**Background**

A toy company wants a remote control humanoid robot for children of about six and over. It plays on the floor as an armoured figure that moves, shoots suction darts and holds small things. The infrared handset already exists.

**Goals**

- Travel forward at 0.15 m/s or more on hard, level floors, steer, and look as if it walks.
- Stay on its feet with both arms raised.
- Raise each arm separately on command through at least 85 degrees, from hanging to about level, and hold it there.
- Fire five suction darts, one at a time, from one forearm, each with no more than 0.08 J. Sticks or nails must not work as ammunition.
- Hold a 30 g object in the other hand.
- Light up, play sounds, and let the child pose the head and forearms by hand.
- Play for one hour per charge at an average of 2.2 W from a 3.7 V supply, and recharge in two hours.

**Constraints**

- Volume: 100,000 a year.
- Height at most 400 mm, mass at most 1.2 kg.
- Indoor use by children. A child will force the arms, and this must not harm the drives.
- The robot must survive a 70 N push at the hips. Nothing that a child can grip may break or come off under a 70 N pull.
- Charging is by a micro USB plug. The maker's safety rule allows at most 0.3 A into a cell, and only between 0 and 45 °C.
- The maker moulds plastic toys and assembles them by hand at benches. Its moulds should open in one straight direction, with side slides only where nothing else works.

The designer's answer:

**What the loads come to**

I budget 900 g; counting piece by piece gives nearer 1,030 g, so I size for 10 N of weight. The launcher arm is estimated at 135 g, centred 90 mm from the shoulder: 0.135 × 9.81 × 0.09 = 0.12 N m when level. The claw arm, at 90 g, asks 0.08 N m, plus 0.03 × 9.81 × 0.17 = 0.05 N m for its object. Each shoulder therefore needs about 0.13 N m. The child's 70 N is far larger than any working load, and it decides the joints.

**Looking like walking without balancing**

Real steps need driven hips and knees and a sense of balance. I put the drive in the boots instead: two 26 mm wheels and an idle toe roller in each. Both boots together glide; driven in turn, they swing the legs. Rigid legs would be simpler, but would only glide.

Each thigh and a parallel link 17 mm behind it keep the boot flat. They swing 8 degrees each way over 58 mm, so a boot moves 8 mm fore and aft. With free hips both legs could lean the same way and drop the torso. Two toothed acetal rockers in the pelvis prevent this: one turns with the left thigh, the other with the right link, so the legs can only swing in opposition.

A 70 N push puts 35 N × 58 mm = 2.0 N m on each rocker, or 239 N at its 8.5 mm pitch radius. Over 16 mm of width at module 1, with a form factor of 0.3, the tooth bends with 50 MPa. That is why the rockers are so wide. The rods are 5 mm hexagon steel, which keys rockers and legs without pins.

Raising both arms moves the centre of mass by 0.225 × 90 / 1.03 = 20 mm. The toe rollers stand 53 mm ahead of the hips. A skid under each heel, 0.8 mm off the floor, catches the robot when it rocks back.

**Two reductions for one motor**

All five drives use the same small brushed motor: 7,100 rpm, with 1.75 mN m left at stall behind its bridge. The boots have three spur stages, 3.8 × 3.6 × 3.6 = 49 to 1. This gives 140 rpm, or 0.19 m/s with little load, and at 65% efficiency 0.055 N m, a pull of 4 N per boot.

The same train at a shoulder would stall below the 0.13 N m needed, and would let the arm sink without power. The shoulders get a worm and two spur stages, 25 × 4 × 4 = 400 to 1. At 38% this stalls at just over 0.26 N m, and the worm holds the arm.

A worm can't be driven back, so gear teeth would break when a child forces the arm. A sprung face ratchet therefore sits between shaft and arm. Its spring presses with about 33 N as the teeth ride over: 33 N × 7.4 mm × tan(30° of flank + 6° of friction) = 0.18 N m, and the drag of the sliding plate raises this to about 0.21. That lies above the arm's need and below stall. The arm has 96 degrees of driven travel. A leaf switch marks 38 and 82 degrees; the controller times the rest.

Gears turn on steel pins in greased moulded bores; at these loads ball bearings bring nothing.

**Five darts from one motor**

Five separate releases would need five actuators in the forearm. One cam in the middle of a ring of five barrels trips five sears in turn, 72 degrees apart, and a leaf switch finds each stop. The cam lifts a sear by 1.35 mm; the sear overlaps the dart's barb by 0.65 mm. The cam's journal runs in the breech cover, close behind the sears, so they can't push it aside.

A latched plunger would be the usual choice, but then any stick could be cocked. Here the sear holds a barb on the dart's own tail, and the plunger is a loose ring with nothing to latch it. The spring has a rate of 0.29 N/mm. From 2.2 to 20.2 mm of compression it stores ½ × 0.29 × (20.2² − 2.2²) = 58 mJ. Pushed to the plunger's end stop it would still store only 67 mJ.

**Wires past joints that turn**

The boots' leads run through waist, hips and knees, with slack at each pivot. The forearms turn on two hand-set swivels each, and wires inside them would need slack twice. An outside hose from the waist carries them instead, with a crimped ring behind the wall at each end so that a pull doesn't reach the solder. O-rings brake the swivels and the neck, and lugs stop each at 30 degrees either way.

**One cell, two wishes that collide**

An hour at 2.2 W needs 0.59 Ah at 3.7 V. I take 0.7 Ah, which gives 2.59 / 2.2 = 1.2 hours. Of the 0.3 A from USB, the charger gives the cell 0.28 A, and it reads the cell's thermistor. A cell that fills in two hours at that current would hold 0.56 Ah and run for 56 minutes. I keep the hour of play. Foam pads on both faces of the cell take up its swelling. A shared shunt limits the motors to 1.5 A, and the controller cuts a stalled one. The infrared receiver sits behind the face window.

**Shells that open in one direction**

At 100,000 a year the shells are injection moulded: ABS for the body, tinted polycarbonate for visor, windows and lenses, acetal and nylon for gears. Every limb is a pair of halves with a nominal 1.6 mm wall, 1.5 degrees of draft on sculpted sides, and screw posts cored down to the wall. Slides remain only for the boots' toe grooves, the link rod's bearings in the pelvis, and the visor's pivot holes. The grooves are only ornament, so they must go. Shafts are cut from drawn hexagon bar. Motors, wheel axles, pins, clips, worms, O-rings and screws are bought.

**Assembly on an open back**

Gearboxes and boots are closed first. The legs slide onto the rods in the pelvis's open back half and are clipped, so their leads are laid in, not threaded. The torso's back half then serves as a tray: speaker and main board go in, all leads are plugged in, then legs and arms are laid in before the front half closes. Unlike leads have unlike plugs. Forearms and head close last. The torso's screws are driven from behind. Service is a weak spot: the closed head holds the torso's halves together at the neck, and the ear caps are cemented across the head's seam, so they must be broken loose before the torso opens.

**Check against the brief**

- Height: met, 360 mm over the raised visor against 400.
- Mass: met by estimate, 0.9 to 1.03 kg against 1.2; to be weighed.
- Speed: to be tested. 0.19 m/s with little load leaves a fifth for rolling drag and a sagging cell. But a walk with one boot standing averages 0.095 and misses 0.15, so the slower boot must keep to 0.11 or more. Steering and the look of walking: to be tested.
- Standing with arms raised: not yet shown. The shift is 20 mm, or 25 with an object in the claw, against 45 to the roller of a boot that trails by 8. The 20 left must cover any lead of the centre of mass over the hips, which is to be worked out.
- Arms: met, 96 degrees against 85. Clutch slip, expected between 0.18 and 0.25 N m, is to be tested. Dry it reaches 0.33: 33 N, or 38 MPa in the last nylon pinion against about 50, so a forced arm spares the drive.
- Darts: met, five with at most 0.067 J against 0.08, or 0.074 with a spring 10% stiffer. Sticks and nails: to be tested.
- 30 g in the claw: the shoulder carries it, 0.13 N m against the clutch's 0.18; the thumb's grip is to be tested.
- Lights, sound and hand posing: provided; the O-rings' hold is to be tested.
- Running time: met, 1.2 hours against one with a new cell. Charging: missed. 0.7 / 0.28 is 2.5 hours, about 3 with the taper, and box and manual must say so. A question to the buyer: will that do, or are two cells of 0.35 Ah worth a second charger? A USB port's 0.5 A, less what the chargers take, leaves 0.23 A for each, which fills it in 1.5 hours plus taper.
- Charging current: 0.28 A against 0.3, so the charger must be specified to within 7%. Temperature: met, 0 to 45 °C by the thermistor.
- 70 N at the hips: to be tested. The teeth hold, with 50 MPa against acetal's yield of about 65, but a rod takes 239 N in the middle of a 56 mm span, and its 13 mm³ section bends with about 260 MPa, with 86 MPa of shear from the torque on top. That is above the 235 MPa of plain S235, so it relies on the strength gained in drawing. The hexagon seats in thigh and link load their ABS to about its yield as well. Before the test, the rods must change to drawn C45, which yields above 500 MPa, and the left thigh's inner half and the right link to glass-filled nylon.
- 70 N pull: missed. The snapped thigh pads hold about 60 N. A sideways pull on the hand, with the upper arm turned to its stop, shears the stop lugs with about 34 MPa, which is too much for ABS. The pads must be cemented in, which costs easy access to the thighs' screws. The upper arms need glass-filled nylon too. The hubs' stops are ABS ribs of only 2 mm and would break as well: they must be braced against the dome's wall, and worked out for the same force. A loaded dart's 1.8 mm neck takes 28 MPa, near PP's yield, and must be thicker; dart cups, visor, thumb, hoses and glued parts are still to be worked out.

Possible sink marks stay open until the first shots; ribs that cause them must then be thinned. The outer creases are still sharp and could cut a child, so they must be rounded before the moulds are made. The toolmaker should lean the shallow shut-offs of claw arm, chest plate and thigh. Gate marks on output gears, lenses and buckle gem must be trimmed flush.

**Not yet fit for a child's grip**

The model below is still without these changes. Hips, upper arms, hubs, pads, darts, toe grooves, creases and the charging question hold up its release; the last must be answered before the torso's moulds are made.

design.py (build123d, millimetres) builds the pieces and their assembly, and ends with product, the parts list, where each made piece names the folder of its shop programs. Part 1 of 4:

FILE: design.py
"""Remote control humanoid toy robot with a five-dart launcher, in moulded ABS. It faces -y; its own left is +x.
The launcher stands empty, and its five darts lie behind the robot; remote and charging lead are no part of this design."""

from bisect import bisect
from collections import defaultdict
from functools import cache
from itertools import accumulate
from math import acos, atan2, copysign, cos, degrees, hypot, pi, radians, sin, sqrt, tan

from build123d import *


# ---------------------------------------------------------------- mouldings and screws
WALL, DRAFT, LEAST, RIB, PLAY = 1.6, 1.5, 0.6, 1.0, 0.15  # LEAST: the draft of ribs, posts and holes
SECTIONS = 16
POST_D, BOSS_D, SOCKET_H, WELL_D, WELL_FLOOR = 5.6, 5.2, 1.2, 5.6, 2.8  # screw posts
PILOT_D, CLEAR_D, SMALL_PILOT_D, SMALL_CLEAR_D, SMALL_POST_D = 2.1, 2.9, 1.8, 2.4, 4.6
PRESS, SNUG, SLIP, RUN = 0.08, 0.04, 0.05, 0.15  # on the diameter; SNUG: the light press of a keyed seat
LEAD_IN = 0.4
CORNER_R, ROOT_R = WALL / 2, 0.5  # inside corners between walls, and at the roots of ribs and posts
SHUT = 3.5  # the lean of an opening's edge, where the core shuts on the cavity
GATE_W, GATE_ROOM = 5, 0.6  # the pocket that a neighbour keeps free for what is left of a gate

# ---------------------------------------------------------------- axes and pose
BOOT_X, THIGH_X = 57, 51  # the seams of boot and thigh
HIP_Z, KNEE_Z, LINK_Y, SWING = 176, 118, 17, 8
SHOULDER_X, SHOULDER_Z, REST, LIFT_RANGE = 69, 285, 60, 96  # at rest the elbow stands this far back
NECK_Z, EAR_Z = 303.5, 322.5
DROOP, BEND, ELBOW, ELBOW_R, CUFF = 37, 60, 53, 13, 8  # the fixed bend of the upper arm
TWIST_MIDDLE, SWIVEL_MIDDLE = 80, 30  # the middle of the two hand-set swivels of an arm
STRIDE, LIFT, TWIST = 5, {1: 8, -1: 36}, {1: 27, -1: -27}

# ---------------------------------------------------------------- boot: u is y, v is z
# rows: level, front, back, half width, fullness, crest
FOOT = [(4.5, -62, 64, 40, 2.6, 0.48), (10, -64.5, 65, 41.2, 2.6, 0.48), (20, -65, 62, 40, 2.55, 0.45), (31, -63, 58, 36, 2.4, 0.4),
        (42, -57, 53, 28, 2.3, 0.35), (50, -48, 42, 18.5, 2.2, 0.32), (54.5, -36, 20, 7, 2.2, 0.32)]
TOE_CAP = [(-80, 0), (80, 0), (80, 22), (46, 22, 4), (40, 13, 3), (-9, 13, 3), (-15, 28, 8), (-46, 48.5), (-80, 48.5)]  # with the welt and the heel cap
TOE_RISE, HEEL_SINK, TOE_STUD = 1.1, 1.4, [(-31, 43, 2), (-18, 38.5, 1), (-16, 41, 1), (-28, 47.5, 2)]
TOE_GROOVES = [(9, 28, 44), (23, 24, 38)]  # from the seam, lower and upper end
# rows: level, front, back, outer and inner half width
SHIN = [(34, -17, 51, 28, 27), (46, -19, 54, 32, 29.5), (62, -17, 54, 34, 30), (74, -15.5, 51, 31, 30), (86, -15.5, 45, 24.5, 29.8),
        (97, -19.5, 38, 20, 29), (106, -23.5, 33.5, 19.3, 28.2), (113.2, -22.5, 30.5, 18, 26.5)]
COLLAR = [(104.5, -25.5, 35.3, 20.4, 29.3), (106.5, -27, 35.6, 21.2, 30), (109, -26.3, 34.4, 20.7, 29.5), (113.5, -23.6, 31.4, 18.7, 27.2)]
ANKLE, ANKLE_W, ANKLE_LENS_D, ANKLE_FLUTES, INSTEP = (20, 42), {1: 42.5, 0: 38.5}, 16, 16, (-15.5, 57)
KNEE_HUB, KNEE_HUB_R, KNEE_LENS_D, SHIN_TOP = (14.5, KNEE_Z), 9.5, 9, COLLAR[-1][0]
CHEEK_W, KNUCKLE_W = {1: 18.5, 0: 31}, {1: 8, 0: 17}  # outer and inner half
# a screw's place; a third number says how far its well reaches past the parting, which keeps the other half's post short
BOOT_SCREWS = [(-38, 16, 20), (54.5, 12.5, 7), INSTEP, (42, 64, 11), (27, 95)]
KNEE_PIN_D, LINK_W, LINK_FOOT_W, LINK_WEB = 3, 12, 17, 1.8  # the link shows at both ends
ROLLER, ROLLER_D, ROLLER_W = (-53, 8), 16, 6
SKID = (54, 61, 0.8)  # under the heel, clear of the floor: it catches the robot when it rocks back
AXLE_Y, WHEEL_D, WHEEL_W, WHEEL_IN, RIM_D, BOX_LEAN = 36, 26, 6, 14, 20, 25
AXLE_FLAT, KNURL_D, KNURL_AT = 0.5, 2.15, (4.5, 10.4)  # the flats for the wheels, from the axis; the knurl for the gear, over its crests

# ---------------------------------------------------------------- thigh: rows as for the shin
THIGH = [(125, -28, 26, 23, 24.5), (140, -26, 27, 20.5, 25), (152, -22.5, 27, 18, 24.5), (160, -19.5, 27, 16.3, 18.5), (172, -14.5, 27, 13.7, 17.5),
         (184, -9, 26, 10.5, 17.5), (190, -4, 22, 7.5, 17), (193.5, 3, 15, 3.5, 15.5)]
THIGH_SCREWS = [(-5, 146, 8), (5, 164)]  # under the pad
PAD, PAD_FOOT, PAD_LEAN = [(-17, 137, 8), (11, 137, 9), (22, 186, 9), (-4, 186, 10)], (137, 27.5), 13
PAD_TAB_Z, PAD_CATCH = 155, 9.4  # the pad's two snap tabs
HIP_FLATS, HIP_ROD_D, HIP_BOSS_D, LEG_WIRE = 5, 4.8, 9, (1, 186)  # the rods are hexagons where they drive and round where they run
HIP_ROD_END, LINK_ROD_END, ROD_SHOULDER = 57, 58, 22  # from the middle
HIP_CLIP_D, HIP_CLIP_OUT, HIP_CLIP_T, HIP_GROOVE = 4, 9, 0.7, 0.8  # DIN 6799

# ---------------------------------------------------------------- pelvis and torso: u is x, v is z
# rows: level, half width, depth to the front and to the back, fullness
PELVIS = [(158, 11, 9, 9, 2.2), (161, 23, 16, 18, 2.4), (168, 30, 23, 25, 3), (180, 31, 27, 27, 3.4), (198, 31, 29, 27, 3.2), (212, 30.5, 27.5, 26, 3)]
BELT = [(197.5, 37, 31.5, 29.5, 2.8), (203, 36.3, 31.3, 29.3, 2.8), (208, 35.3, 31, 29, 2.8)]
WAISTBAND = [(203, 33.5, 29.8, 27.8, 2.8), (209, 33.5, 29.8, 27.8, 2.8), (215, 33, 29, 27.3, 2.8)]
APRON = [(0, 166), (11, 176), (17, 184, 6), (19, 200)]
BUCKLE_Z, BUCKLE_W, WAIST_Z, POUCH = 205, 34, 215, (22, 33, 198.5, 207)
WAIST_FLANGE, WAIST_JAW = (WAIST_Z + 2.4, 220), (15.5, 224.5, 10)  # the pelvis's flange, from and to; the torso's jaws on it: from the middle, top, tip
PELVIS_SCREWS = [(-23, 199, 7), (23, 199, 7), (0, 165.5, 4)]
ROCKER_W, ROCKER_R, BUSH_D, BUSH_X, BUSH_L = 16, 5, 8, 23, 10
TORSO = [(215.2, 30, 24.5, 24, 2.6), (223, 34.5, 27, 27.5, 2.6), (232, 44, 30, 33, 2.4), (245, 52.5, 34.5, 38, 2.3), (262, 55.5, 38.5, 41, 2.3),
         (278, 55, 39.5, 41, 2.4), (291, 48.5, 34, 38, 2.5), (299, 42, 25.5, 31, 2.6), (303.3, 35, 16, 23, 2.6)]
FLANK, FLANK_SINK = [(8, 210), (70, 210), (70, 255), (52, 255), (40, 238, 25), (19, 229, 9), (12, 221)], 0.9
PACK = [(243, 24, 35, 4), (248, 32, 45, 4.5), (262, 34.5, 48, 5), (284, 34, 48, 5), (295, 31, 43.5, 4.5), (300.5, 26, 32, 4)]
# rows along x: place, bottom, top, depth, fullness
ARMOUR = [(58.5, 260, 310, 25, 2), (60.5, 251, 317, 32, 2), (65, 246, 321.5, 36.5, 2), (72, 247, 322.5, 38, 2), (82, 252, 322, 37.5, 2),
          (92, 262, 319, 32.5, 2), (99, 276, 314, 23, 2), (103, 293, 308, 8, 2)]
ARMOUR_CAP = [(68.5, 298, 312, 22, 2.2), (70, 290, 321, 33, 2.2), (74, 285, 326, 38.8, 2.2), (81, 283, 327, 40.3, 2.2), (88, 285, 325.5, 37.8, 2.2),
              (94, 291, 321.5, 31, 2.2), (97, 299, 315, 19, 2.2)]
ARM_GATE = [(95.5, 292.5), (70.5, 243), (130, 243), (130, 292.5)]
HUB_ROOM, HUB_ROOM_END = [(0, 66), (29, 66), (29.5, 90, 6), (20.3, 100), (0, 100)], 98.4  # what the arm sweeps inside the armour
TORSO_GATE = 22  # on the back half's lower rim
TORSO_SCREWS = [(s * u, *more) for u, *more in ((83, 315, 18), (39.8, 297.5), (43.5, 255, 7), (24, 223.5, 4)) for s in (1, -1)]
CHEST_PLATE = [(7, 237, 1), (9.5, 248), (18.5, 254, 14), (18.5, 271, 14), (14, 277), (35, 296), (35, 308), (27.5, 308), (27, 301.5), (12, 292.5, 20)]
PLATE_PEGS, PLATE_T = [(0, 243), (-14, 285), (14, 285)], 1.4
BUTTON_Z, BUTTON_D, BUTTON_SEAT, BUTTON_PLAY, BUTTON_TRAVEL = 263, 19, 34.5, 0.35, 0.3
DIMPLES = [(25, 280, 2.8), (29, 283, 3.2), (33.3, 286.3, 3.8), (38, 290, 4.4)]
PORT, PORT_DIP, HOSE_D = (40, 229), 35, 3.4
CRESCENT = [(11, 226.3, 12), (17.5, 244)]  # the rim round the sound slots
PANEL, PANEL_W, PANEL_SCREW = [(19, 250), (24, 255), (24, 277), (19, 282)], 48, (0, 258)
PANEL_SWITCH, PANEL_SOCKET, PANEL_LAMP = (0, 274), (12.5, 274), (16, 264.8)  # places on the back panel
HANDLE_W, HANDLE_FOOT = 46.5, (25.5, 290.5)
HANDLE = [(-32, 288, 293, 4, 3), (-30.5, 285, 297, 8.5, 3), (-25, 284.5, 299, 11.5, 3), (-16, 289, 301.5, 14, 3), (0, 290.5, 302.5, 15, 3)]

# ---------------------------------------------------------------- head: v from the ear axis
SKULL = [(-18.8, 21, 30, 22, 2.4), (-10, 26, 32.5, 29, 2.4), (0, 28.5, 33, 33, 2.25), (10, 28, 31, 32, 2.15), (20, 24, 26, 27, 2.05),
         (28, 16.5, 17.5, 18.5, 2), (32.5, 7, 7.5, 7.5, 2)]
FACE = [(5.5, -9.5), (6.5, -12.5), (17, -10.5, 3), (22, 4, 8), (19.5, 14, 2), (12, 16.5), (9.5, 19), (5, 19)]
VISOR_R, VISOR_X, VISOR_T, VISOR_CREST, EAR_X, EAR_R = 37.3, 33.6, 1.3, 0.6, 30.5, 10
VISOR_EDGE, VISOR_DROP = [(-10.4, 0.2), (-11.4, 10), (-21.3, 21.5), (-22.2, 33), (-22.2, 45), (45, 45), (45, 12.5), (10.4, 0.2)], 65.5
BROW = (-5, 5, 16.5, 26.6)
FACE_TAB, FACE_TAB_TIP = (20.7, 30, 3.3, 6.3), 16.5  # on each side of the face window
HEAD_SCREWS, EYE, EAR_KEY, EAR_SEAT, VISOR_RING = [(-17, 8, 8), (17, 8, 8), (0, 17.4, 10)], (9, 6), 5.1, 25, (8.5, 31.8)  # VISOR_RING: the friction ring's seat
RECEIVER_V, RECEIVER_GATE = -2.5, (-11, 11, -6.5, 2.5)  # the infrared receiver, and its opening in the mask behind the face window

# ---------------------------------------------------------------- swivels of neck and forearms
SWIVEL_R, SWIVEL_L, SWIVEL_FLANGE, SWIVEL_END, SWIVEL_TURN = 10.5, 4.6, 12.5, 7.6, 30
LUG_W, LUG_R, STOP_T = 3.5, 15.5, 2

# ---------------------------------------------------------------- arms: v runs up the forearm from its top
HUB_R, HUB_FACE, ARM_R = 28, 23.2, 12
JOURNAL_R, JOURNAL = 9.5, (-24.5, -9)  # along the shoulder axis from the hub's centre
FOREARM_TOP = [(16, -0.4), (17.2, -3.6), (22, -4.6), (23, -8), (26.2, -9, 1), (26.8, -11.5)]
FOREARM_TOP_INSIDE = [(0, -4), (LUG_R + 0.3, -4.35), (LUG_R + 0.6, -5.2), (20.7, -6.1), (21.7, -9.3), (24.8, -10.3), (25.3, -12.9)]
LAUNCHER_ARM = [(29.3, -12), (34.6, -44, 150), (30, -76, 2), (26.3, -79), (25.2, -96.3)]
CLAW_ARM = [(28, -12), (33.6, -42, 140), (28, -75.6, 2), (25, -76.3)]
SIDE_HUB_V, SIDE_HUB_W = -46, 38
ELBOW_PLATE, PANEL_LINE, NOSE_BEAD = [(11, -29, 3), (13.5, -13.5)], (-56, 32.9), [(24.5, -93.4), (26.1, -94), (26.1, -95.7), (24.5, -96.2)]
LAUNCHER_SCREWS, CLAW_ARM_SCREWS = [(-20, -16, 4), (20, -16, 4), (-19, -83), (19, -83)], [(-20, -18, 4), (20, -18, 4), (-21, -66, 4), (21, -66, 4)]
FIN = [(-18, 0), (-19.5, 33.5), (-32, 35.5), (-33, 37.5), (-52, 38.5), (-62, 42), (-86, 31), (-91, 24), (-92, 0)]
BARRELS, BARREL_R, DART_D, STROKE, OVERTRAVEL = 5, 10, 4.4, 18, 1.5
DART_OUT, CUP_L, CUP_D, CUP_GRIP, DARTS_AT = 5, 19, 11, 10, (20, 80)  # what shows of a loaded dart's shaft; its suction cup; where the darts lie
MUZZLE_BACK, MUZZLE_FACE, MUZZLE_TIP, MUZZLE_R = 92.5, 112, 123, 21  # from the forearm's top
BREECH, BREECH_R, SEAR_T, PLUNGER_STOP, LAUNCHER_BOX = 67.6, 23, 3, 101, 25.4
CAM_R, CAM_BASE, CAM_LIFT, CAM_L, SEAR_END, SEAR_EAR, SEAR_SEAT, BARB_R, CATCH = 4.2, 3.5, 1.45, 11.6, 15, 13.2, 20.5, 1.6, 0.65
INDEX_R = 5.35  # to the five flats that the leaf switch reads
CAM_JOURNAL_D, CAM_JOURNAL_L, CAM_FLANGE_D = 12, 3, 14  # the cam's bearing in the breech cover
RING_V, RING_H, RING_R = -77.8, 10, 30.5
CLAW = [(-8, -88), (19, -88), (23.5, -102, 8), (22.5, -115, 4), (20, -119), (19.5, -129, 5), (11, -137, 4), (-2, -141, 3), (-13.5, -142, 2), (-14, -136, 2),
        (-3.5, -134.5), (4.5, -129.5), (8.5, -122), (7.5, -114), (0, -104), (-8, -102)]
CLAW_W, CLAW_SCREWS, KNUCKLES = 16, [(5, -96), (17.2, -111)], [(17.2, -111, 10), (13, -127.5, 7.5)]
FINGER_JOINTS = [(21.3, -94.2), (19.9, -121.5), (14.3, -134.1), (1.5, -140.1)]
THUMB_PIVOT, THUMB_W, THUMB_OPEN, THUMB_SHUT, THUMB_TAIL = (-14.3, -94.8), 8, 42, 8, 8.6
THUMB = [(-6, -8.8), (3.2, -8.8), (1, -16), (5.5, -26, 1.5), (-2, -34, 1.5), (-10.5, -20, 2)]  # from its pivot

# ---------------------------------------------------------------- gearing, module 0.5
MODULE, SHIFT, BACKLASH = 0.5, 0.3, 0.1
PINION_Z, WHEEL_STEP_Z, AXLE_GEAR_Z, WORM_WHEEL_Z, ARM_STEP_Z, OUTPUT_Z = 10, 36, 38, 25, 40, 40
PIN_D, SHAFT_FLATS, STEP_W, CASE_WALL = 2, 4, 2.5, 1.3
MOTOR_D, MOTOR_FLATS, MOTOR_CAN, MOTOR_L, MOTOR_BOSS, MOTOR_SHAFT = 20.1, 15.1, 25, 27.3, 6.15, (-28.5, 9.5)  # FA-130
# wheel gearbox: axle at the origin, then the two step gears and the motor, along v
WHEEL_TRAIN = list(accumulate([0, *(MODULE * (PINION_Z + z) / 2 for z in (AXLE_GEAR_Z, WHEEL_STEP_Z, WHEEL_STEP_Z))]))
WHEEL_ROOM, WHEEL_FLOOR, WHEEL_DEPTH = (10.4, 44), 1, 11.2
WHEEL_EARS, WHEEL_LID_SCREWS = [(17.5, 27), (-17.5, 19)], [(12.8, 15), (-12.8, 30)]
# worm gearboxes: the motor lies along u, heights count from the floor's inside
WORM_WHEEL_AT, WORM_R, WORM_L, MOTOR_FACE, MOTOR_H = (12.2, -1.5), 2.75, 3 * pi, 5, 10.2
MOTOR_V = WORM_WHEEL_AT[1] - MODULE * WORM_WHEEL_Z / 2 - WORM_R
OUTPUT_AT = {"shoulder": (29, -5.6), "launcher": (0, 0)}
WORM_ROOM = {"shoulder": [(-22.4, -18.3, 1), (40, -18.3, 12), (40, 16.2, 13), (15, 16.2, 8), (5, 7, 3), (-22.4, 7, 1)],
             "launcher": [(-22.4, -18.3, 2.2), (19.5, -18.3, 2), (19.5, 21, 11), (1, 21, 9), (-22.4, -1, 3)]}
WORM_LID_SCREWS = [(-13.3, 5.4), (17.8, -16.6)]
WORM_FLOOR, WORM_DEPTH, LID_T, LID_BOSS, STEP_H, OUTPUT_H = 1.4, 25.6, 2, 2.5, 14.8, 17.8
OUTPUT_W, PINION_L = {"shoulder": 7, "launcher": 7.6}, 7.9
WORM_SINK = {"shoulder": 0, "launcher": 3.5}  # the launcher's output gear lies over its motor: floor, motor and first two wheels lie this much lower
PIN_IN_LID = 1.1
WORM_PINS = {"shoulder": {"Worm wheel pin": 24, "Step gear pin": 20, "Gear pin": 14}, "launcher": {"Long gear pin": 28, "Step gear pin": 20, "Output gear pin": 20}}
SHOULDER_BOX = 7.4  # x of the floor's inside
CLUTCH_SPRING_L, CLUTCH_R, CLUTCH_TEETH, CLUTCH_FLANK, HOME_R, HOME_LIFT = 21.5, 9, 8, 30, 5.7, 1.5
CLUTCH_LUG_R, CLUTCH_LUG_W = 12.4, 5

# ---------------------------------------------------------------- electrics
BOARD_T = 1.6
MAIN_BOARD, MAIN_HOLES, MAIN_Z, MAIN_W = (54, 34), [(u, v) for u in (-23.7, 23.7) for v in (-13.5, 9)], 273, 35
PANEL_BOARD, PANEL_HOLES, PANEL_Z, PANEL_STAND = (40, 16), [(5.5, -4.7), (-16.5, 0)], 271, 6.3
CHEST_BOARD, CHEST_HOLES, CHEST_W = (18, 36), [(0, -14.8), (0, 14.8)], 27.6
EYE_BOARD, EYE_HOLES, EYE_V, EYE_W = (26, 24), [(-4, 8.5), (4, 8.5)], 2, 22.5
SOCKETS = {"cell": (-16.3, 13.3), "speaker": (-8.6, 13.3), "eyes": (-1.4, 13.3), "chest": (6.6, 13.3), "right shoulder": (-23.4, -2.2), "left shoulder": (23.4, -2.2),
           "panel": (-15.3, -13.3), "right wheel": (-6.6, -13.3), "left wheel": (0, -13.3), "claw": (6.6, -13.3), "launcher": (15, -13.3)}  # on the main board
PANEL_LEAD, CHEST_LEAD, EYE_LEAD = (-6, -5.6), (0, 8.3), (0, -9.8)
LEAD_D, SUPPLY_D = 0.7, 1.1  # cores of 28 and 24 AWG
CELL, CELL_Z, SPEAKER_D, SPEAKER_Z, SPEAKER_W = (42, 30, 6), 243, 29, 237.5, 22
CELL_PAD, PAD_ROOM = (38, 26, 2), 1.5
# the free loop of each hose, from the waist and then to the forearm, and the slant at which it enters the hub
HOSE_LOOP = {-1: ([(-62, 12, 207)], [(-116, 27, 150), (-133, 18, 143), (-148, 2, 147), (-157, -12, 163), (-159.5, -12, 186)]),
             1: ([(68, 12, 215), (96, 28, 212), (111, 41, 224)], [(120, 51, 250), (136, 56, 273), (160, 55, 280), (182, 49, 267), (189, 37, 252)])}
SERVICE_LOOP = (25, 25.7, 284, 7)  # of a shoulder's leads: centre and radius
HOSE_SLANT, HOSE_END = {1: 0, -1: 50}, {1: -3.4, -1: -7.9}


# ---------------------------------------------------------------- forms that many pieces use
# A half shell is drawn on its parting plane, z = 0, and rises along +z, the pull of its mould.

OUTWARD = Plane((0, 0, 0), x_dir=(0, -1, 0), z_dir=(0, 0, 1))  # for a half-turned form about the x axis


def turned(profile, at=(0, 0, 0), way=(0, 0, 1)):
    """A solid of revolution about `way` from corners (r, h) or (r, h, radius)."""
    return Plane(at, z_dir=way).location * Solid.revolve(Face(Plane.XZ * outline(profile)), 360, Axis.Z)


def half_turned(profile, plane=Plane.XY):
    """The half above the parting of a solid of revolution about the plane's y axis."""
    return plane.location * Solid.revolve(Rot(0, 180, 0) * Face(outline(profile)), 180, Axis.Y)


def peg(u, v, d, z0, z1, draft=LEAST):
    """A round post or core pin, d across at z0, that narrows toward z1; a negative draft widens it."""
    plane, high = Plane((u, v, z0), z_dir=(0, 0, z1 - z0)), abs(z1 - z0)
    if not draft:
        return Solid.make_cylinder(d / 2, high, plane)
    return Solid.make_cone(d / 2, d / 2 - high * tan(radians(draft)), high, plane)


def bore(u, v, d, bottom, mouth, land=0.0):
    """A cored hole: d across over `land` from its bottom, then opening with draft toward its mouth."""
    start = bottom + copysign(land, mouth - bottom)
    hole = peg(u, v, d, start, mouth, -LEAST)
    return hole + peg(u, v, d, bottom, start, 0) if land else hole


def waisted_bore(u, v, d, reach, land=0.0):
    """A hole through the parting that opens toward both faces."""
    return [bore(u, v, d, 0, way * reach, land) for way in (1, -1)]


def funnel(u, v, d, mouth, way, size=LEAD_IN):
    """The lead-in of a hole of d whose mouth opens toward `way` along z."""
    return peg(u, v, d - 0.2, mouth - way * (size + 0.1), mouth + way * 0.1, -45)


def rod(start, end, d):
    way = Vector(end) - Vector(start)
    return Solid.make_cylinder(d / 2, way.length, Plane(start, z_dir=way))


def outline(corners, inset=0.0, z=0.0):
    """A closed wire through corners (u, v) or (u, v, radius), moved inward by inset."""
    spots = [Vector(c[0], c[1], z) for c in corners]
    hand = copysign(1, sum(a.X * b.Y - b.X * a.Y for a, b in zip(spots, spots[1:] + spots[:1])))
    bends = []
    for k, corner in enumerate(corners):
        come, go = (spots[k] - spots[k - 1]).normalized(), (spots[(k + 1) % len(spots)] - spots[k]).normalized()
        turn = atan2(come.cross(go).Z, come.dot(go))
        left = Vector(-come.Y - go.Y, come.X + go.X).normalized()
        spot = spots[k] + left * (hand * inset / cos(turn / 2))
        if len(corner) > 2 and corner[2]:
            r = max(corner[2] - inset * hand * copysign(1, turn), 0.2)
            run = r * tan(abs(turn) / 2)
            bends.append((spot - come * run, spot + left * copysign(r / cos(turn / 2) - r, turn), spot + go * run))
        else:
            bends.append((spot,))
    edges = []
    for bend, following in zip(bends, bends[1:] + bends[:1]):
        if len(bend) > 1:
            edges.append(Edge.make_three_point_arc(*bend))
        if (following[0] - bend[-1]).length > 1e-6:
            edges.append(Edge.make_line(bend[-1], following[0]))
    return Wire(edges)


def slab(corners, z0, z1, draft=1.0, inset=0.0):
    """An outline at z0, drawn to z1 with draft; a negative draft widens it."""
    if not draft:
        return Solid.extrude(Face(outline(corners, inset, z0)), (0, 0, z1 - z0))
    return Solid.make_loft([outline(corners, inset, z0), outline(corners, inset + abs(z1 - z0) * tan(radians(draft)), z1)], ruled=True)


def oblong(u0, u1, v0, v1, r=0):
    return [(u0, v0, r), (u1, v0, r), (u1, v1, r), (u0, v1, r)]


def both_sides(corners):
    """An outline that is symmetric about u = 0, from its right half."""
    return [*corners, *((-c[0], *c[1:]) for c in reversed(corners) if c[0])]


def polar(r, angle):
    return r * cos(radians(angle)), r * sin(radians(angle))


def hexagon(flats, turn=0):
    return [polar(flats / sqrt(3), turn + 60 * k) for k in range(6)]


def flow(rows, count):
    """Rows at even steps on curves that pass through the given ones and never overshoot them."""
    steps = [hypot(b[0] - a[0], max(abs(q - p) for p, q in zip(a[1:4], b[1:4]))) for a, b in zip(rows, rows[1:])]
    rates = [[(q - p) / h for p, q in zip(a, b)] for a, b, h in zip(rows, rows[1:], steps)]
    slopes = [rates[0], *([2 * p * q / (p + q) if p * q > 0 else 0 for p, q in zip(a, b)] for a, b in zip(rates, rates[1:])), rates[-1]]
    out = []
    for i in range(count):
        s, k = i * sum(steps) / (count - 1), 0
        while k < len(steps) - 1 and s > steps[k]:
            s, k = s - steps[k], k + 1
        t, h = s / steps[k], steps[k]
        out.append([(1 + 2 * t) * (1 - t) ** 2 * a + t * (1 - t) ** 2 * h * p + t * t * (3 - 2 * t) * b + t * t * (t - 1) * h * q
                    for a, b, p, q in zip(rows[k], rows[k + 1], slopes[k], slopes[k + 1])])
    return out


def inset_rows(rows, inset):
    """The rows of the surface that lies `inset` inside the given one (outside, if negative)."""
    fine, way = flow(rows, 200), copysign(1, inset)
    levels, out = [r[0] for r in fine], []

    def row_at(v):
        k = min(max(bisect(levels, v), 1), len(fine) - 1)
        share = min(max((v - levels[k - 1]) / (levels[k] - levels[k - 1]), 0), 1)
        return [p + (q - p) * share for p, q in zip(fine[k - 1], fine[k])]

    for k in range(41):
        v = levels[0] + inset + (levels[-1] - levels[0] - 2 * inset) * (1 - cos(k * pi / 40)) / 2
        near = [(row_at(v + along), out_of) for along, out_of in (polar(inset, a) for a in range(10, 171, 5))]
        low, high, top = (way * min(way * (sign * r[i] - d) for r, d in near) for i, sign in ((1, -1), (2, 1), (3, 1)))
        out.append((v, -low, high, top, *row_at(v)[4:]))
    return [r for r in out if r[3] > 0.8 and r[2] - r[1] > 2]


def arch(v, u0, u1, top, full, crest, lean, tilt):
    """A section from the parting over to the parting: full = 2 is an ellipse, 5 nearly square; crest is where it peaks."""
    peak, fine = u0 + (u1 - u0) * crest, []
    for k in range(241):
        c, rise = cos(k * pi / 240), abs(sin(k * pi / 240)) ** (2 / full) if 0 < k < 240 else 0
        half = u1 - peak if c > 0 else peak - u0
        fine.append(Vector(peak + (half - min(lean * top, half / 2) * rise) * copysign(abs(c) ** (2 / full), c), v + tilt * top * rise, top * rise))
    run = [0, *accumulate((b - a).length for a, b in zip(fine, fine[1:]))]
    spots = [(bisect(run, s := run[-1] * k / 14) - 1, s) for k in range(1, 14)]
    points = [fine[0], *(fine[i] + (fine[i + 1] - fine[i]) * ((s - run[i]) / (run[i + 1] - run[i])) for i, s in spots), fine[-1]]
    ways = [Vector(-lean, way * tilt, way).normalized() * (run[-1] / 14) for way in (1, -1)]
    return Edge.make_spline(points, ways, parameters=list(range(15)), scale=False)


def body(rows, inset=0.0, across=False):
    """Half of a sculpted solid through rows (v, u0, u1, height, fullness[, crest]), with draft all round.
    across: the rows follow one another along u, and span v."""
    rows = [(*r, 0.5)[:6] for r in rows]
    rows = flow(inset_rows(rows, inset) if inset else rows, SECTIONS)
    slope, arches = tan(radians(DRAFT)), []
    for k, row in enumerate(rows):
        a, b = rows[max(k - 1, 0)], rows[min(k + 1, SECTIONS - 1)]
        steep = min(hypot(1, max(abs(b[1] - a[1]), abs(b[2] - a[2])) / (b[0] - a[0])), 3)
        arches.append(arch(*row, slope * steep, slope * (1 - 2 * (row[0] - rows[0][0]) / (rows[-1][0] - rows[0][0]))))
    skin = Shell.make_loft([Wire([a]) for a in arches]).face()
    rims, ends = skin.edges().sort_by(lambda e: (e @ 0.5).Z)[:2], skin.edges().sort_by(lambda e: (e @ 0.5).Z)[2:]
    chords = [Edge.make_line(e @ 0, e @ 1) for e in ends]
    solid = Solid(Shell([skin, Face(Wire([*rims, *chords])), *(Face(Wire([e, c])) for e, c in zip(ends, chords))])).fix()
    return solid.mirror(Plane((0, 0, 0), z_dir=(1, -1, 0))) if across else solid


def even_rows(rows):
    """Rows (v, half width, height, fullness) of a body that is symmetric about u = 0."""
    return [(v, -half, half, *rest) for v, half, *rest in rows]


def flipped(shape, flip=True):
    """The half that lies on the other side of the parting."""
    return shape.mirror(Plane.XY) if flip else shape


def height(solid, u, v):
    return max(point.Z for point, _ in solid.find_intersection_points(Axis((u, v, 0), (0, 0, 1))))


def half_rows(rows, front):
    return even_rows([(v, half, fore if front else back, full) for v, half, fore, back, full in rows])


def across(corners, u0, u1):
    """An outline (v, z), drawn straight along u."""
    return Solid.extrude(Plane.YZ.offset(u0) * Face(outline(corners)), (u1 - u0, 0, 0))


def along(corners, v0, v1):
    """An outline (u, z), drawn straight along v."""
    return Solid.extrude(Plane.XZ.offset(-v0) * Face(outline(corners)), (0, v1 - v0, 0))


def rib(u0, u1, v0, v1, tip=0.0):
    """A rib that grows from the shell's wall down to `tip`."""
    return slab(oblong(u0, u1, v0, v1), tip or -1, 60, -LEAST)


def rooted(room, *ribs, radius=ROOT_R, where=lambda edge: True):
    """A room less ribs or posts that stand apart, each with a fillet where it grows from the wall."""
    cut = room.cut(*ribs)
    return cut.fillet(radius, [edge for edge in new_edges(room, *ribs, combined=cut) if (edge @ 0.5).Z > 0.01 and where(edge)])


def edges_at(shape, z):
    return shape.edges().filter_by(lambda edge: all(abs((edge @ t).Z - z) < 1e-3 for t in (0, 0.5, 1)))


def eased(solid, z, radius=CORNER_R):
    """A pocket or block with its edges at height z rounded."""
    return solid.fillet(radius, edges_at(solid, z))


def footed(u, v, d, floor, top):
    """A post, d across on the floor, with a fillet at its root."""
    r, up = d / 2, copysign(1, top - floor)
    foot = r + ROOT_R + 0.1
    return turned([(0, floor - up * 0.3), (foot, floor - up * 0.3), (foot, floor), (r, floor, ROOT_R), (r - abs(top - floor) * tan(radians(LEAST)), top), (0, top)], (u, v, 0))


def twins(*shapes):
    return [*shapes, *(s.mirror(Plane.YZ) for s in shapes)]


def sunk(spots):
    """Screws' places as (u, v, how far the joint lies past the parting)."""
    return [(*spot, 0)[:3] for spot in spots]


def screwed(outside, room, spots, wells, free=()):
    """Screw posts for a pair of half shells. One half has wells for the heads, each with a chamfered socket; the other has posts that seat in these,
    cored down to the wall. free: the spots whose posts stand clear of other walls, and have a fillet at the root."""
    slope, r, free = tan(radians(LEAST)), BOSS_D / 2, sunk(free)

    def less(form):
        rest, tied = rooted(room, *map(form, free)) if free else room, [form(spot) for spot in sunk(spots) if spot not in free]
        return rest.cut(*tied) if tied else rest

    if wells:
        sleeve = lambda u, v, past, top: peg(u, v, WELL_D + 2.2, -past, top, -LEAST)
        socket = [(0, -1), (r + 0.1 + LEAD_IN, -1), (r + 0.1 + LEAD_IN, 0), (r + 0.1, LEAD_IN), (r + 0.1, SOCKET_H), (0, SOCKET_H)]
        room = less(lambda spot: sleeve(*spot[:2], max(spot[2], 1), 60))
        room = Compound(room.fuse(*(turned(socket, (u, v, -past)) for u, v, past in sunk(spots))).solids())
        outside = outside.fuse(*more) if (more := [sleeve(u, v, past, 0.5) for u, v, past in sunk(spots) if past]) else outside
        return outside.cut(*(peg(u, v, WELL_D, WELL_FLOOR - past, 60, -LEAST) + peg(u, v, CLEAR_D, 1 - past, 4 - past, 0) for u, v, past in sunk(spots))), room
    post = lambda u, v, past, long: turned([(0, 0), (r - 0.3, 0), (r, 0.3), (r + (long - 0.3) * slope, long), (0, long)], (u, v, past - SOCKET_H))
    pilots = [peg(u, v, PILOT_D + 0.1, past - 2, min(height(room, u + a, v + b) for a, b in ((1, 0), (-1, 0), (0, 1), (0, -1)))) for u, v, past in sunk(spots)]
    room = less(lambda spot: post(*spot, 60)).fuse(*pilots)
    return outside.fuse(*more) if (more := [post(u, v, 0, SOCKET_H + 0.5) for u, v, past in sunk(spots) if not past]) else outside, room


def shell(forms, flip=False):
    """A moulding: its outer form less the room that the core takes."""
    outside, room = forms
    with BuildPart() as moulding:
        add(flipped(outside, flip))
        add(flipped(room, flip), mode=Mode.SUBTRACT)
    return moulding.part


def swivel_spigot(plane, root=-1.0):
    """Half of the neck and flange that a swivel's collar closes round; y runs along the axis from the shoulder."""
    return half_turned([(0, root), (SWIVEL_R, root), (SWIVEL_R, SWIVEL_L), (SWIVEL_FLANGE, SWIVEL_L + 0.1), (SWIVEL_FLANGE, SWIVEL_END), (0, SWIVEL_END + 0.5)], plane)


def swivel_bore(plane, mouth=-2):
    """The collar's bore, with the groove of the friction ring."""
    r, groove, middle = SWIVEL_R + PLAY, SWIVEL_R + 1.25, SWIVEL_L / 2
    return half_turned([(0, mouth), (r, mouth), (r, middle - 0.95), (groove, middle - 0.9), (groove, middle + 1), (r, middle + 1.05), (r, SWIVEL_L + 1), (0, SWIVEL_L + 1)], plane)


def gear_outline(teeth, shift=0.0, module=MODULE, thin=BACKLASH / 2, top=1.0):
    """Involute teeth, 20 degrees; the first points along +x."""
    pitch, base = module * teeth / 2, module * teeth / 2 * cos(radians(20))
    tip, root = pitch + module * (top + shift), pitch - module * (1.25 - shift)
    involute = lambda r: degrees(tan(acos(min(base / r, 1))) - acos(min(base / r, 1)))
    half = lambda r: degrees((pi * module / 2 + 2 * shift * module * tan(radians(20)) - thin) / 2 / pitch) + involute(pitch) - involute(r)
    foot = max(root, base)
    flank = [(r, half(r)) for r in (foot, (foot + tip) / 2, tip)]
    if foot - root < 0.2:
        flank[0] = (root, half(foot))
    edges = []
    for k in range(teeth):
        spot = lambda r, a: polar(r, a + k * 360 / teeth)
        edges += [Edge.make_three_point_arc(*(spot(r, way * a) for r, a in flank)) for way in (-1, 1)]
        edges += [Edge.make_line(spot(tip, -half(tip)), spot(tip, half(tip))), Edge.make_line(spot(root, half(foot)), spot(root, 360 / teeth - half(foot)))]
        if foot - root >= 0.2:
            edges += [Edge.make_line(spot(root, way * half(foot)), spot(foot, way * half(foot))) for way in (-1, 1)]
    return Face(Wire(edges))


# ---------------------------------------------------------------- boots

def leg_rows(rows, outer, full, crest=0.5):
    return [(v, front, back, out if outer else inner, full, crest) for v, front, back, out, inner in rows]


def wheel_box_spot(u, v):
    """Where a point of the wheel gearbox lies in the boot."""
    return tuple((Pos(AXLE_Y, WHEEL_D / 2) * Rot(0, 0, BOX_LEAN) * Pos(u, v)).position)[:2]


@cache
def boot_forms(outer):
    """Shin and foot are one moulding; the ankle hub is an ornament."""
    shin, collar = (leg_rows(rows, outer, 2.4 if outer else 2.7, 0.58) for rows in (SHIN, COLLAR))
    hub, cheek, knuckle = ANKLE_W[outer], CHEEK_W[outer], KNUCKLE_W[outer]
    link_side = abs((THIGH_X + (LINK_FOOT_W / 2 + 0.3) * (1 if outer else -1)) - BOOT_X) + 0.2
    u, r, seat = KNEE_HUB[0], KNEE_HUB_R, ANKLE_LENS_D / 2
    knuckle_side, cheek_foot = oblong(-22.5, 3.4, 107, 122.5, 4.2), [(u - 7, 101, 3), (u + 7, 101, 3), (u + r + 0.4, SHIN_TOP + 0.5), (u - r - 0.4, SHIN_TOP + 0.5)]
    ears, motor = [wheel_box_spot(*ear) for ear in WHEEL_EARS], wheel_box_spot(0, WHEEL_TRAIN[3])
    with BuildPart() as outside:
        add(body(FOOT, HEEL_SINK))
        add(body(FOOT, -TOE_RISE) & slab(TOE_CAP, -1, 60, 0.8))
        add([across(oblong(low, high, w - 1.7, w + 1.7, 1.6), -80, -30) - body(FOOT, 0) for w, low, high in TOE_GROOVES], mode=Mode.SUBTRACT)
        add(body(FOOT, HEEL_SINK - 1) & slab(TOE_STUD, 5, 60, 0.8))
        add(body(shin))
        add(body(collar))
        add(turned([(0, 0), (23, 0), (22, hub - 11), (14.5, hub, 1), (seat + 2.5, hub), (seat + 2, hub - 1), (seat, hub - 1), (seat, hub - 3), (0, hub - 3)], (*ANKLE, 0)))
        add(turned([(0, 0), (8, 0), (7.7, 11.5), (6, 13), (0, 13)], (*INSTEP, 0)))
        add(slab(oblong(INSTEP[0] - 7.5, INSTEP[0] + 7.5, 45, INSTEP[1]), 0, 12.5))
        add([slab(knuckle_side, 0, knuckle), slab(oblong(*SKID, 7, 1.5), 0, 2)])
        add(slab(cheek_foot, 0, cheek + 2.6, LEAST))
        add(turned([(0, 0), (r + 0.4, 0), (r, cheek + 3.5), (7.5, cheek + 6), (KNEE_LENS_D / 2, cheek + 6), (KNEE_LENS_D / 2, cheek + 4.2), (0, cheek + 4.2)], (*KNEE_HUB, 0)))
    with BuildPart() as room:
        add(body(FOOT, HEEL_SINK + WALL))
        add(body(FOOT, 2.1 - TOE_RISE) & slab(TOE_CAP, -1, 60, 0.8, inset=WALL))
        add(body(shin, WALL))
        add(turned([(0, 0), (21.4, 0), (20.4, hub - 11.5), (15.5, hub - 4.6), (0, hub - 4.6)], (*ANKLE, 0)))
        add(slab(oblong(INSTEP[0] - 5.9, INSTEP[0] + 9, 42, INSTEP[1] + 6, 5.5), 0, 10.9))
        add(slab([*knuckle_side[:1], (-1.4, 107, 2), (-1.4, 122.5, 2), knuckle_side[3]], 0, knuckle - WALL, inset=WALL))
        # the knee's hub stands on a hollow cheek, open above for the link and the wires
        window = lambda hem, below: outline(oblong(u - (half := r + 0.2 + below * tan(radians(SHUT))), u + half, hem, KNEE_Z + 2 + half), z=cheek - below)
        add(Solid.make_loft([window(SHIN_TOP - 0.9, cheek), window(SHIN_TOP - 0.65, 10), window(SHIN_TOP - 0.05, 0)], ruled=True))
        add(slab(oblong(u - r - 0.1, u + 5, 108, SHIN_TOP + 1), 0, cheek - 5, LEAST))
        add(slab([*cheek_foot[:3], (u + r + 0.4, 117), (u - r - 0.4, 117), cheek_foot[3]], 0, cheek, LEAST, inset=WALL))
        add(peg(*KNEE_HUB, 13.6, 0, cheek + 2.6))
        if not outer:
            add(slab(oblong(LINK_Y - 6, 40, SHIN_TOP - 3.4, 129), 0, link_side, SHUT))
        # posts for the link's pin, the roller's pin and the gearbox, cored down to the wall
        cores = [*(peg(*ear, 3.4, 0, height(room.part, *ear) - 0.8) for ear in ears), peg(*ROLLER, 1.8, 10, 22)]
        add([peg(LINK_Y, KNEE_Z, 5.6, link_side, 60, -LEAST), slab(oblong(ROLLER[0] - 2.2, ROLLER[0] + 2.2, 4, ROLLER[1] + 2.2, 2), ROLLER_W / 2 + 0.3, 60, -LEAST),
             *(peg(*ear, 5.4, WHEEL_FLOOR + 0.1, 60, -LEAST) for ear in ears)], mode=Mode.SUBTRACT)
        add(peg(*motor, 9, WHEEL_FLOOR + MOTOR_L + 0.25, 60, -LEAST) - peg(*motor, 6.6, 20, 61), mode=Mode.SUBTRACT)  # keeps the motor in its socket
        add([bore(LINK_Y, KNEE_Z, KNEE_PIN_D + 0.05, cheek + 1.5, 0), bore(*ROLLER, PIN_D + 0.05, 10.2, 0), bore(0, KNEE_Z, KNEE_PIN_D + RUN, knuckle + 0.1, 0, 3), *cores])
        # openings in the sole
        add(slab(oblong(AXLE_Y - 14.5, AXLE_Y + 14.5, 1, 10), 0, WHEEL_IN + WHEEL_W + 1.5, 3))
        add(slab(oblong(ROLLER[0] - ROLLER_D / 2 - 0.8, ROLLER[0] + ROLLER_D / 2 + 0.8, 1, 14), 0, ROLLER_W / 2 + 0.25, SHUT))
    return screwed(outside.part, room.part, BOOT_SCREWS, not outer)


def make_left_boot_outer():
    return shell(boot_forms(True))


def make_left_boot_inner():
    return shell(boot_forms(False), flip=True)


def make_right_boot_outer():
    return shell(boot_forms(True), flip=True)


def make_right_boot_inner():
    return shell(boot_forms(False))


def lens(d, seat, flutes=0):
    """A green hub centre with a raised ring, glued into its seat."""
    r = (d - 2 * SLIP) / 2
    with BuildPart() as cap:
        add(turned([(0, 0), (r - 0.3, 0), (r, 0.3), (r, seat), (0.8 * r, seat + 0.9), (0.55 * r, seat + 0.9), (0.45 * r, seat), (0, seat + 0.4)]))
        for k in range(flutes):
            add(Rot(0, 0, k * 360 / flutes) * slab(oblong(0.64 * r, r + 1, -0.3, 0.3), seat + 0.4, seat + 1, -20), mode=Mode.SUBTRACT)
    return cap.part


def make_ankle_lens():
    return lens(ANKLE_LENS_D, 2, ANKLE_FLUTES)


def make_knee_lens():
    return lens(KNEE_LENS_D, 1.8)


def make_roller():
    """Idle roller under the toe."""
    r, w = ROLLER_D / 2, ROLLER_W / 2
    half = [((PIN_D + RUN) / 2, w), (2.3, w), (2.5, 0.8), (r - 1.9, 0.8), (r - 1.7, w - 0.2), (r - 0.3, w - 0.2, 0.6)]
    with BuildPart() as roller:
        add(turned([*half, (r, 0), *((c[0], -c[1], *c[2:]) for c in reversed(half))]))
    return roller.part


# ---------------------------------------------------------------- thighs

def thigh_rows(outer):
    return leg_rows(THIGH, outer, 2.7 if outer else 3.2)

def pad_tab_frames():
    """A frame on each long edge of the pad; x points away from it."""
    for a, b in ((PAD[3], PAD[0]), (PAD[1], PAD[2])):
        share = (PAD_TAB_Z - a[1]) / (b[1] - a[1])
        yield Pos(a[0] + share * (b[0] - a[0]), PAD_TAB_Z) * Rot(0, 0, degrees(atan2(b[1] - a[1], b[0] - a[0])) - 90)


@cache
def thigh_forms(outer, keyed=False):
    """keyed: this half sits on the hip rod's hexagon. Its lug lies beside the shin's knuckle."""
    rows, way = thigh_rows(outer), 1 if outer else -1
    hem, drawn_on = rows[0][0], [(KNEE_Z - 10, *rows[0][1:]), *rows]
    knuckle = way * (BOOT_X - THIGH_X) + KNUCKLE_W[outer] + 0.3
    lug = [(-17, KNEE_Z - 1, 3.5), (3.3, KNEE_Z - 3.7, 3), (3.3, hem + 2), (-17, hem + 2)]
    inside = [(-40, hem - 0.5), (-15.5, hem - 0.5), (-15.5, KNEE_Z + 0.3, 2), (-2.8, KNEE_Z - 1.4, 0.5), (-2.8, KNEE_Z + 3.2), (1.8, KNEE_Z + 3.2), (1.8, hem - 0.5), (40, hem - 0.5), (40, 200), (-40, 200)]
    with BuildPart() as outside:
        add(body(rows))
        add(body(drawn_on, 0.4) & slab(lug, 0, 40, LEAST))
        add(peg(*KNEE_HUB, 2 * KNEE_HUB_R + 4.5, 12, 40, -1) - slab(oblong(-20, 3.4, 100, 140), -1, 50, LEAST), mode=Mode.SUBTRACT)
        if not outer:
            # the link rod's slot ends the swing; the wires pass above it
            reach = HIP_Z + LINK_Y * sin(radians(SWING)) + HIP_ROD_D / 2 + 0.05
            slot = oblong(LINK_Y - HIP_ROD_D / 2 - 0.5, LINK_Y + HIP_ROD_D / 2 + 0.4, 2 * HIP_Z - reach, reach, HIP_ROD_D / 2 - 0.1)
            add([slab(slot, 12, 30, 0, inset=0 if keyed else -0.6), peg(*LEG_WIRE, 6, 10, 30, -1)], mode=Mode.SUBTRACT)
            add(peg(0, HIP_Z, HIP_BOSS_D, 15, THIGH_X - BUSH_X - BUSH_L - 0.1 if keyed else 19.8))  # it bears on the bush, or on the pelvis
    with BuildPart() as room:
        add(body(drawn_on, WALL) & slab(inside, -1, 40, LEAST))
        add(slab(oblong(-18.5, 4.8, KNEE_Z - 6, hem + 3), 0, knuckle, LEAST))
        add([slab(oblong(20, 32, 164, 184), 0, LINK_W / 2 + 0.4), slab(oblong(20, 32, 120, 136), 0, LINK_FOOT_W / 2 + 0.4)])
        add([peg(0, HIP_Z, HIP_BOSS_D, HIP_GROOVE + 0.3 if outer else -1, 60, -LEAST), *(rib(u, u + RIB, KNEE_Z + 2, 141, knuckle + 0.2) for u in (-3.2, 1.9))], mode=Mode.SUBTRACT)
        if outer:  # windows for the pad's tabs, and the ribs that their barbs catch on
            add([frame * rib(-0.5, 1.6, -3, 3, PAD_CATCH) for frame in pad_tab_frames()], mode=Mode.SUBTRACT)
            add([frame * slab(oblong(-2.1, 0.35, -3.6, 3.6), 1, 19, LEAST) for frame in pad_tab_frames()])
        add(bore(0, KNEE_Z, KNEE_PIN_D + 0.05, 20.3, 0))
        if keyed:
            add([Pos(0, HIP_Z) * slab(hexagon(HIP_FLATS - SNUG), *ends) for ends in ((15, 19, 0), (15, 0, -LEAST))])
        else:
            add([bore(0, HIP_Z, HIP_ROD_D + RUN, 9.5 if outer else 20.5, 0, 3), funnel(0, HIP_Z, HIP_ROD_D + RUN + 0.1, HIP_GROOVE + 0.3 if outer else 0, -1)])
    return screwed(outside.part, room.part, THIGH_SCREWS, outer)


def make_left_thigh_outer():
    return shell(thigh_forms(True))


def make_left_thigh_inner():
    return shell(thigh_forms(False, True), flip=True)


def make_right_thigh_outer():
    return shell(thigh_forms(True), flip=True)


def make_right_thigh_inner():
    return shell(thigh_forms(False))


@cache
def pad_forms():
    """The lime pad hides the thigh's screws. Two pegs find their wells, and two tabs snap in; their barbs hold 60 N on faces of 60 degrees, and a blade levers it off."""
    face = Pos(0, *PAD_FOOT) * Rot(-PAD_LEAN, 0, 0)
    under = lambda depth: face * Pos(0, 0, -depth) * slab(oblong(-60, 60, -30, 90), 0, -60, 0)
    rim, lean = [(u, (v - PAD_FOOT[0]) / cos(radians(PAD_LEAN)), r) for u, v, r in PAD], 40
    bevel = lambda depth: face * slab(rim, 0, -9, -lean, inset=2.2 + depth / cos(radians(lean))) + under(8)
    peg_tip, tab_tip = 11, PAD_CATCH - 2.4
    barb = [(-0.9, tab_tip), (0.15, tab_tip), (0.75, PAD_CATCH - 0.85), (0.75, PAD_CATCH - 0.35), (0.1, PAD_CATCH + 0.03), (-0.9, PAD_CATCH + 0.03)]
    barbs = [frame * along(barb, -2.9, 2.9) for frame in pad_tab_frames()]
    with BuildPart() as outside:
        add(slab(PAD, 0, 40, 1, inset=-0.3))
        add(bevel(0), mode=Mode.INTERSECT)
        add(barbs)
    with BuildPart() as room:
        add(body(thigh_rows(True), -0.1))
        add(slab(PAD, 0, 40, 1, inset=1.4) & under(1.7) & bevel(WALL))  # the inside follows the bevel
        add([*barbs, *(frame * slab(oblong(-0.95, 6, -3, 3), PAD_CATCH - 0.7, 24, -LEAST) for frame in pad_tab_frames())], mode=Mode.SUBTRACT)
        for u, v, _ in sunk(THIGH_SCREWS):
            add(peg(u, v, WELL_D - 0.1, peg_tip, 40, -LEAST), mode=Mode.SUBTRACT)
            add(peg(u, v, 3.4, peg_tip - 1, height(under(2.2), u, v)))
    return outside.part, room.part


def make_left_thigh_pad():
    return shell(pad_forms())


def make_right_thigh_pad():
    return shell(pad_forms(), flip=True)


def leg_link(keyed):
    """The parallel link that keeps the boot flat; its ends show at the back of the thigh. Origin on its knee pin. keyed: it sits on the link rod's hexagon."""
    top, w, foot = HIP_Z - KNEE_Z, LINK_W / 2, LINK_FOOT_W / 2
    side = [(-4.5, -4.5, 4), (7, -4.5, 4), (10.5, 3, 3), (10, 13, 2), (3.5, 17, 2), (3.5, top - 12, 2), (10.5, top - 8, 2), (10.5, top + 4.5, 3), (-4.5, top + 4.5, 4)]
    with BuildPart() as link:
        half = slab(side, 0, foot) - along([(-9, w), (15, w), (15, 12), (-9, 12)], 15, top + 9)
        pocket = rooted(slab(side, LINK_WEB / 2, foot + 1, -1, inset=WALL), peg(0, 0, 7.4, 0, foot + 2, 1), peg(0, top, HIP_BOSS_D - 0.2, 0, foot + 2, 1),
                        radius=1, where=lambda edge: abs((edge % 0.5).Z) > 0.9)
        half -= eased(pocket, LINK_WEB / 2)
        add([half, flipped(half)])
        eye = [Pos(0, top) * slab(hexagon(HIP_FLATS - SNUG, -180 / LINK_Y), *ends) for way in (1, -1) for ends in ((0, 3 * way, 0), (3 * way, (w + 1) * way, -LEAST))]
        add([*waisted_bore(0, 0, KNEE_PIN_D + RUN, foot + 1, 1), *(eye if keyed else waisted_bore(0, top, HIP_ROD_D + RUN, w + 1, 3))], mode=Mode.SUBTRACT)
    return link.part


def make_left_leg_link():
    return leg_link(False)


def make_right_leg_link():
    return leg_link(True)


def make_hip_rocker():
    """Two of these toothed sectors make the legs swing against each other."""
    w, edge = ROCKER_W / 2, 1.5 * 360 / LINK_Y
    with BuildPart() as rocker:
        with BuildSketch():
            add(gear_outline(LINK_Y, module=1, thin=0.08))
            Polygon((0, 0), polar(20, -edge), (20, 0), polar(20, edge), align=None, mode=Mode.INTERSECT)
        extrude(amount=w, both=True)
        add([peg(0, 0, 2 * ROCKER_R, 0, way * w) for way in (1, -1)])
        add([slab(hexagon(HIP_FLATS - SNUG), *ends) for way in (1, -1) for ends in ((0, 4 * way, 0), (4 * way, (w + 1) * way, -LEAST))], mode=Mode.SUBTRACT)
    return rocker.part


def make_hip_bush():
    """A round journal for a rod's hexagon, where that passes the pelvis."""
    r, half = BUSH_D / 2, BUSH_L / 2
    with BuildPart() as bush:
        add(turned([(0, -half), (r - 0.35, -half), (r - 0.05, 0.3 - half), (r, 0), (r - 0.05, half - 0.3), (r - 0.35, half), (0, half)]))
        add([slab(hexagon(HIP_FLATS - SNUG), *ends) for way in (1, -1) for ends in ((0, 2 * way, 0), (2 * way, (half + 1) * way, -LEAST))], mode=Mode.SUBTRACT)
    return bush.part


def turned_hexagon(flats, profile):
    """Hexagon bar along z, turned to the corners (r, z)."""
    with BuildPart() as bar:
        with BuildSketch(Plane.XY.offset(profile[0][1])):
            RegularPolygon(flats / 2, 6, major_radius=False)
        extrude(amount=profile[-1][1] - profile[0][1])
        add(turned([(0, profile[0][1]), *profile, (0, profile[-1][1])]), mode=Mode.INTERSECT)
    return bar.part


def round_end(end, shoulder, groove=None):
    """A rod's turned end as corners (r, distance from the rod's middle), from the tip inward."""
    r = HIP_ROD_D / 2
    cut = [(r, groove + HIP_GROOVE), (HIP_CLIP_D / 2, groove + HIP_GROOVE), (HIP_CLIP_D / 2, groove), (r, groove)] if groove else []
    return [(r - LEAD_IN, end), (r, end - LEAD_IN), *cut, (r, shoulder), (r + 0.6, shoulder - 1)]


def hexagon_end(flats, end):
    return [(flats / 2 - 0.2, end), (flats / 2 + 0.5, end - 0.7)]


HIP_GROOVE_X = THIGH_X + 0.05
# the free end, then the keyed end
ROD_ENDS = {"hip": (round_end(HIP_ROD_END, ROD_SHOULDER, HIP_GROOVE_X), round_end(HIP_ROD_END, THIGH_X - 0.6, HIP_GROOVE_X)),
            "link": (round_end(LINK_ROD_END, ROD_SHOULDER), hexagon_end(HIP_FLATS, LINK_ROD_END))}


def leg_rod(name):
    free, keyed = ROD_ENDS[name]
    return turned_hexagon(HIP_FLATS, [*((r, -z) for r, z in free), *keyed[::-1]])


def make_hip_rod():
    """It turns with the left thigh and carries the right one; a clip at each end keeps the legs on."""
    return leg_rod("hip")


def make_link_rod():
    """It turns with the right link and carries the left one; the thighs shut it in."""
    return leg_rod("link")


# ---------------------------------------------------------------- pelvis

def buckle_outline(r, corner):
    return [(u, BUCKLE_Z + v, corner) for u, v in (polar(r, a) for a in (30, 150, 270))]


def link_rod_bearings(reach):
    """The left one takes the rod's round end, the right one its bush."""
    return [rod((s * 19, HIP_Z, LINK_Y), (s * reach, HIP_Z, LINK_Y), d + RUN) for s, d in ((1, HIP_ROD_D), (-1, BUSH_D))]


@cache
def pelvis_forms(front):
    rows, belt, band = (half_rows(r, front) for r in (PELVIS, BELT, WAISTBAND))
    tab, tab_depth = [(30, 198.5), (42, 198.5), (39.5, 208.5), (30, 208.5)], 9 if front else 18
    with BuildPart() as outside:
        add(body(rows))
        add(body(rows, -1.8) & slab(both_sides(APRON), 5, 60, 0.8))
        add(body(belt))
        add(body(band))
        add(twins(slab(tab, 0, tab_depth, 2)))
        # keyed neck that the torso closes round
        add([slab(oblong(-15, 15, 213, 218.5), 0, 11, 3), slab(oblong(-18, 18, *WAIST_FLANGE), 0, 14, LEAST)])
        if front:
            add(twins(body(belt, -0.9) & slab(oblong(*POUCH, 1), 11, 60, 0.8)))
            add(slab(buckle_outline(17, 7.5), 20, BUCKLE_W, 3))
            add(slab(buckle_outline(7.6, 0.8), BUCKLE_W - 1, 40, -2), mode=Mode.SUBTRACT)
        else:
            add(link_rod_bearings(45), mode=Mode.SUBTRACT)
    with BuildPart() as room:
        add(body(rows, WALL))
        waist = body([(BELT[0][0], *band[0][1:]), *band[1:]], WALL)
        add(waist.fillet(CORNER_R, waist.edges().filter_by(lambda edge: (edge @ 0.5).Z > 1).sort_by(Axis.Y)[-1:]))
        add(body(belt, WALL))
        add(twins(eased(slab([(24, 198.5), *((*c, WALL + 1.4) for c in tab[1:3]), (24, 208.5)], 0, tab_depth - WALL, 2, inset=WALL), tab_depth - WALL, ROOT_R)))
        add(slab(oblong(-13.2, 13.2, 205, 223), 0, 9.2, 3))
        if front:
            add(slab(buckle_outline(17, 7.5), 20, BUCKLE_W - 2.8, 3, inset=WALL))
        else:
            # the rockers turn between two ribs with gussets; the rear one lies in a cradle until its rod is in
            u, clear = ROCKER_W / 2 + 0.5, HIP_FLATS / sqrt(3) + 0.3
            cheeks = twins(rib(u, u + RIB, 150, HIP_Z + 8) - slab(oblong(u - 2, u + 3, HIP_Z - clear, HIP_Z + clear), -2, LINK_Y + clear, LEAST))
            gussets = twins(*(rib(u + 0.5, 35, v, v + RIB, -1) for v in (HIP_Z - 4.8 - RIB, HIP_Z + 4.8)))
            cradle = rib(-RIB / 2, RIB / 2, HIP_Z - 8, HIP_Z + 7, LINK_Y + 1) - rod((-2, HIP_Z, LINK_Y), (2, HIP_Z, LINK_Y), 2 * ROCKER_R + 0.5)
            add(rooted(rooted(room.part, *cheeks, radius=CORNER_R), *gussets, cradle), mode=Mode.REPLACE)
            add(slab(oblong(TORSO_GATE - GATE_W / 2, TORSO_GATE + GATE_W / 2, WAIST_Z - GATE_ROOM, WAIST_Z + 1), 0, 2.5, SHUT))  # under the torso's gate
        add([rod((-36, HIP_Z, 0), (-25, HIP_Z, 0), HIP_ROD_D + RUN), rod((25, HIP_Z, 0), (36, HIP_Z, 0), BUSH_D + RUN), rod((-36, LEG_WIRE[1], 0), (36, LEG_WIRE[1], 0), 7)])
    return screwed(outside.part, room.part, PELVIS_SCREWS, not front)


def make_pelvis_front():
    return shell(pelvis_forms(True))


def make_pelvis_back():
    return shell(pelvis_forms(False), flip=True)


def make_buckle_gem():
    seat = [(u, v - BUCKLE_Z, r) for u, v, r in buckle_outline(7.4, 0.8)]
    with BuildPart() as gem:
        add(slab(seat, 0, 1.2, 2))
        add(Solid.make_loft([outline([c[:2] for c in seat], inset, z) for inset, z in ((0.5, 1.2), (3.4, 3))], ruled=True))
    return gem.part


# ---------------------------------------------------------------- torso

SHOULDER_AXIS = Plane((0, SHOULDER_Z, 0), x_dir=(0, -1, 0), z_dir=(0, 0, 1))  # its y runs outward
NECK_AXIS = Plane((0, NECK_Z, 0))
BOX_TOP = WORM_DEPTH + LID_T  # a worm gearbox from its floor's inside to its lid's outside
BOX_SIDE = OUTPUT_AT["shoulder"][1] - WORM_ROOM["shoulder"][0][1] + CASE_WALL
SPEAKER_SCREWS = [(s * (SPEAKER_D / 2 + 1.5), SPEAKER_Z) for s in (1, -1)]


def shoulder_forms(inset):
    """The shoulder's bulge with its band."""
    band = [(29.2 - inset, 54 + inset / 2), (30.8 - inset, 55 + inset / 2), (31.2 - inset, 63)]
    bulge = half_turned([(0, 36 + inset), (16 - inset, 36 + inset), (28.5 - inset, 46 + inset / 2, 14 - inset), *band, (0, 63)], SHOULDER_AXIS)
    return bulge.fuse(body(ARMOUR, inset, across=True)).fuse(body(ARMOUR_CAP, inset, across=True))


def board_posts(room, spots, tip, free=False):
    """Posts that a board is screwed to. free: they stand clear of other walls, and have a fillet at the root."""
    posts = [Pos(u, v) * Rot(0, 0, 180 * (free and u > 0)) * peg(0, 0, SMALL_POST_D, tip, 60, -LEAST) for u, v in spots]
    pilots = [peg(u, v, SMALL_PILOT_D + 0.05, tip - 1, min(max(height(room, u, v) - 0.8, tip + 7), tip + 9)) for u, v in spots]
    return (rooted(room, *posts) if free else room.cut(*posts)).fuse(*pilots)
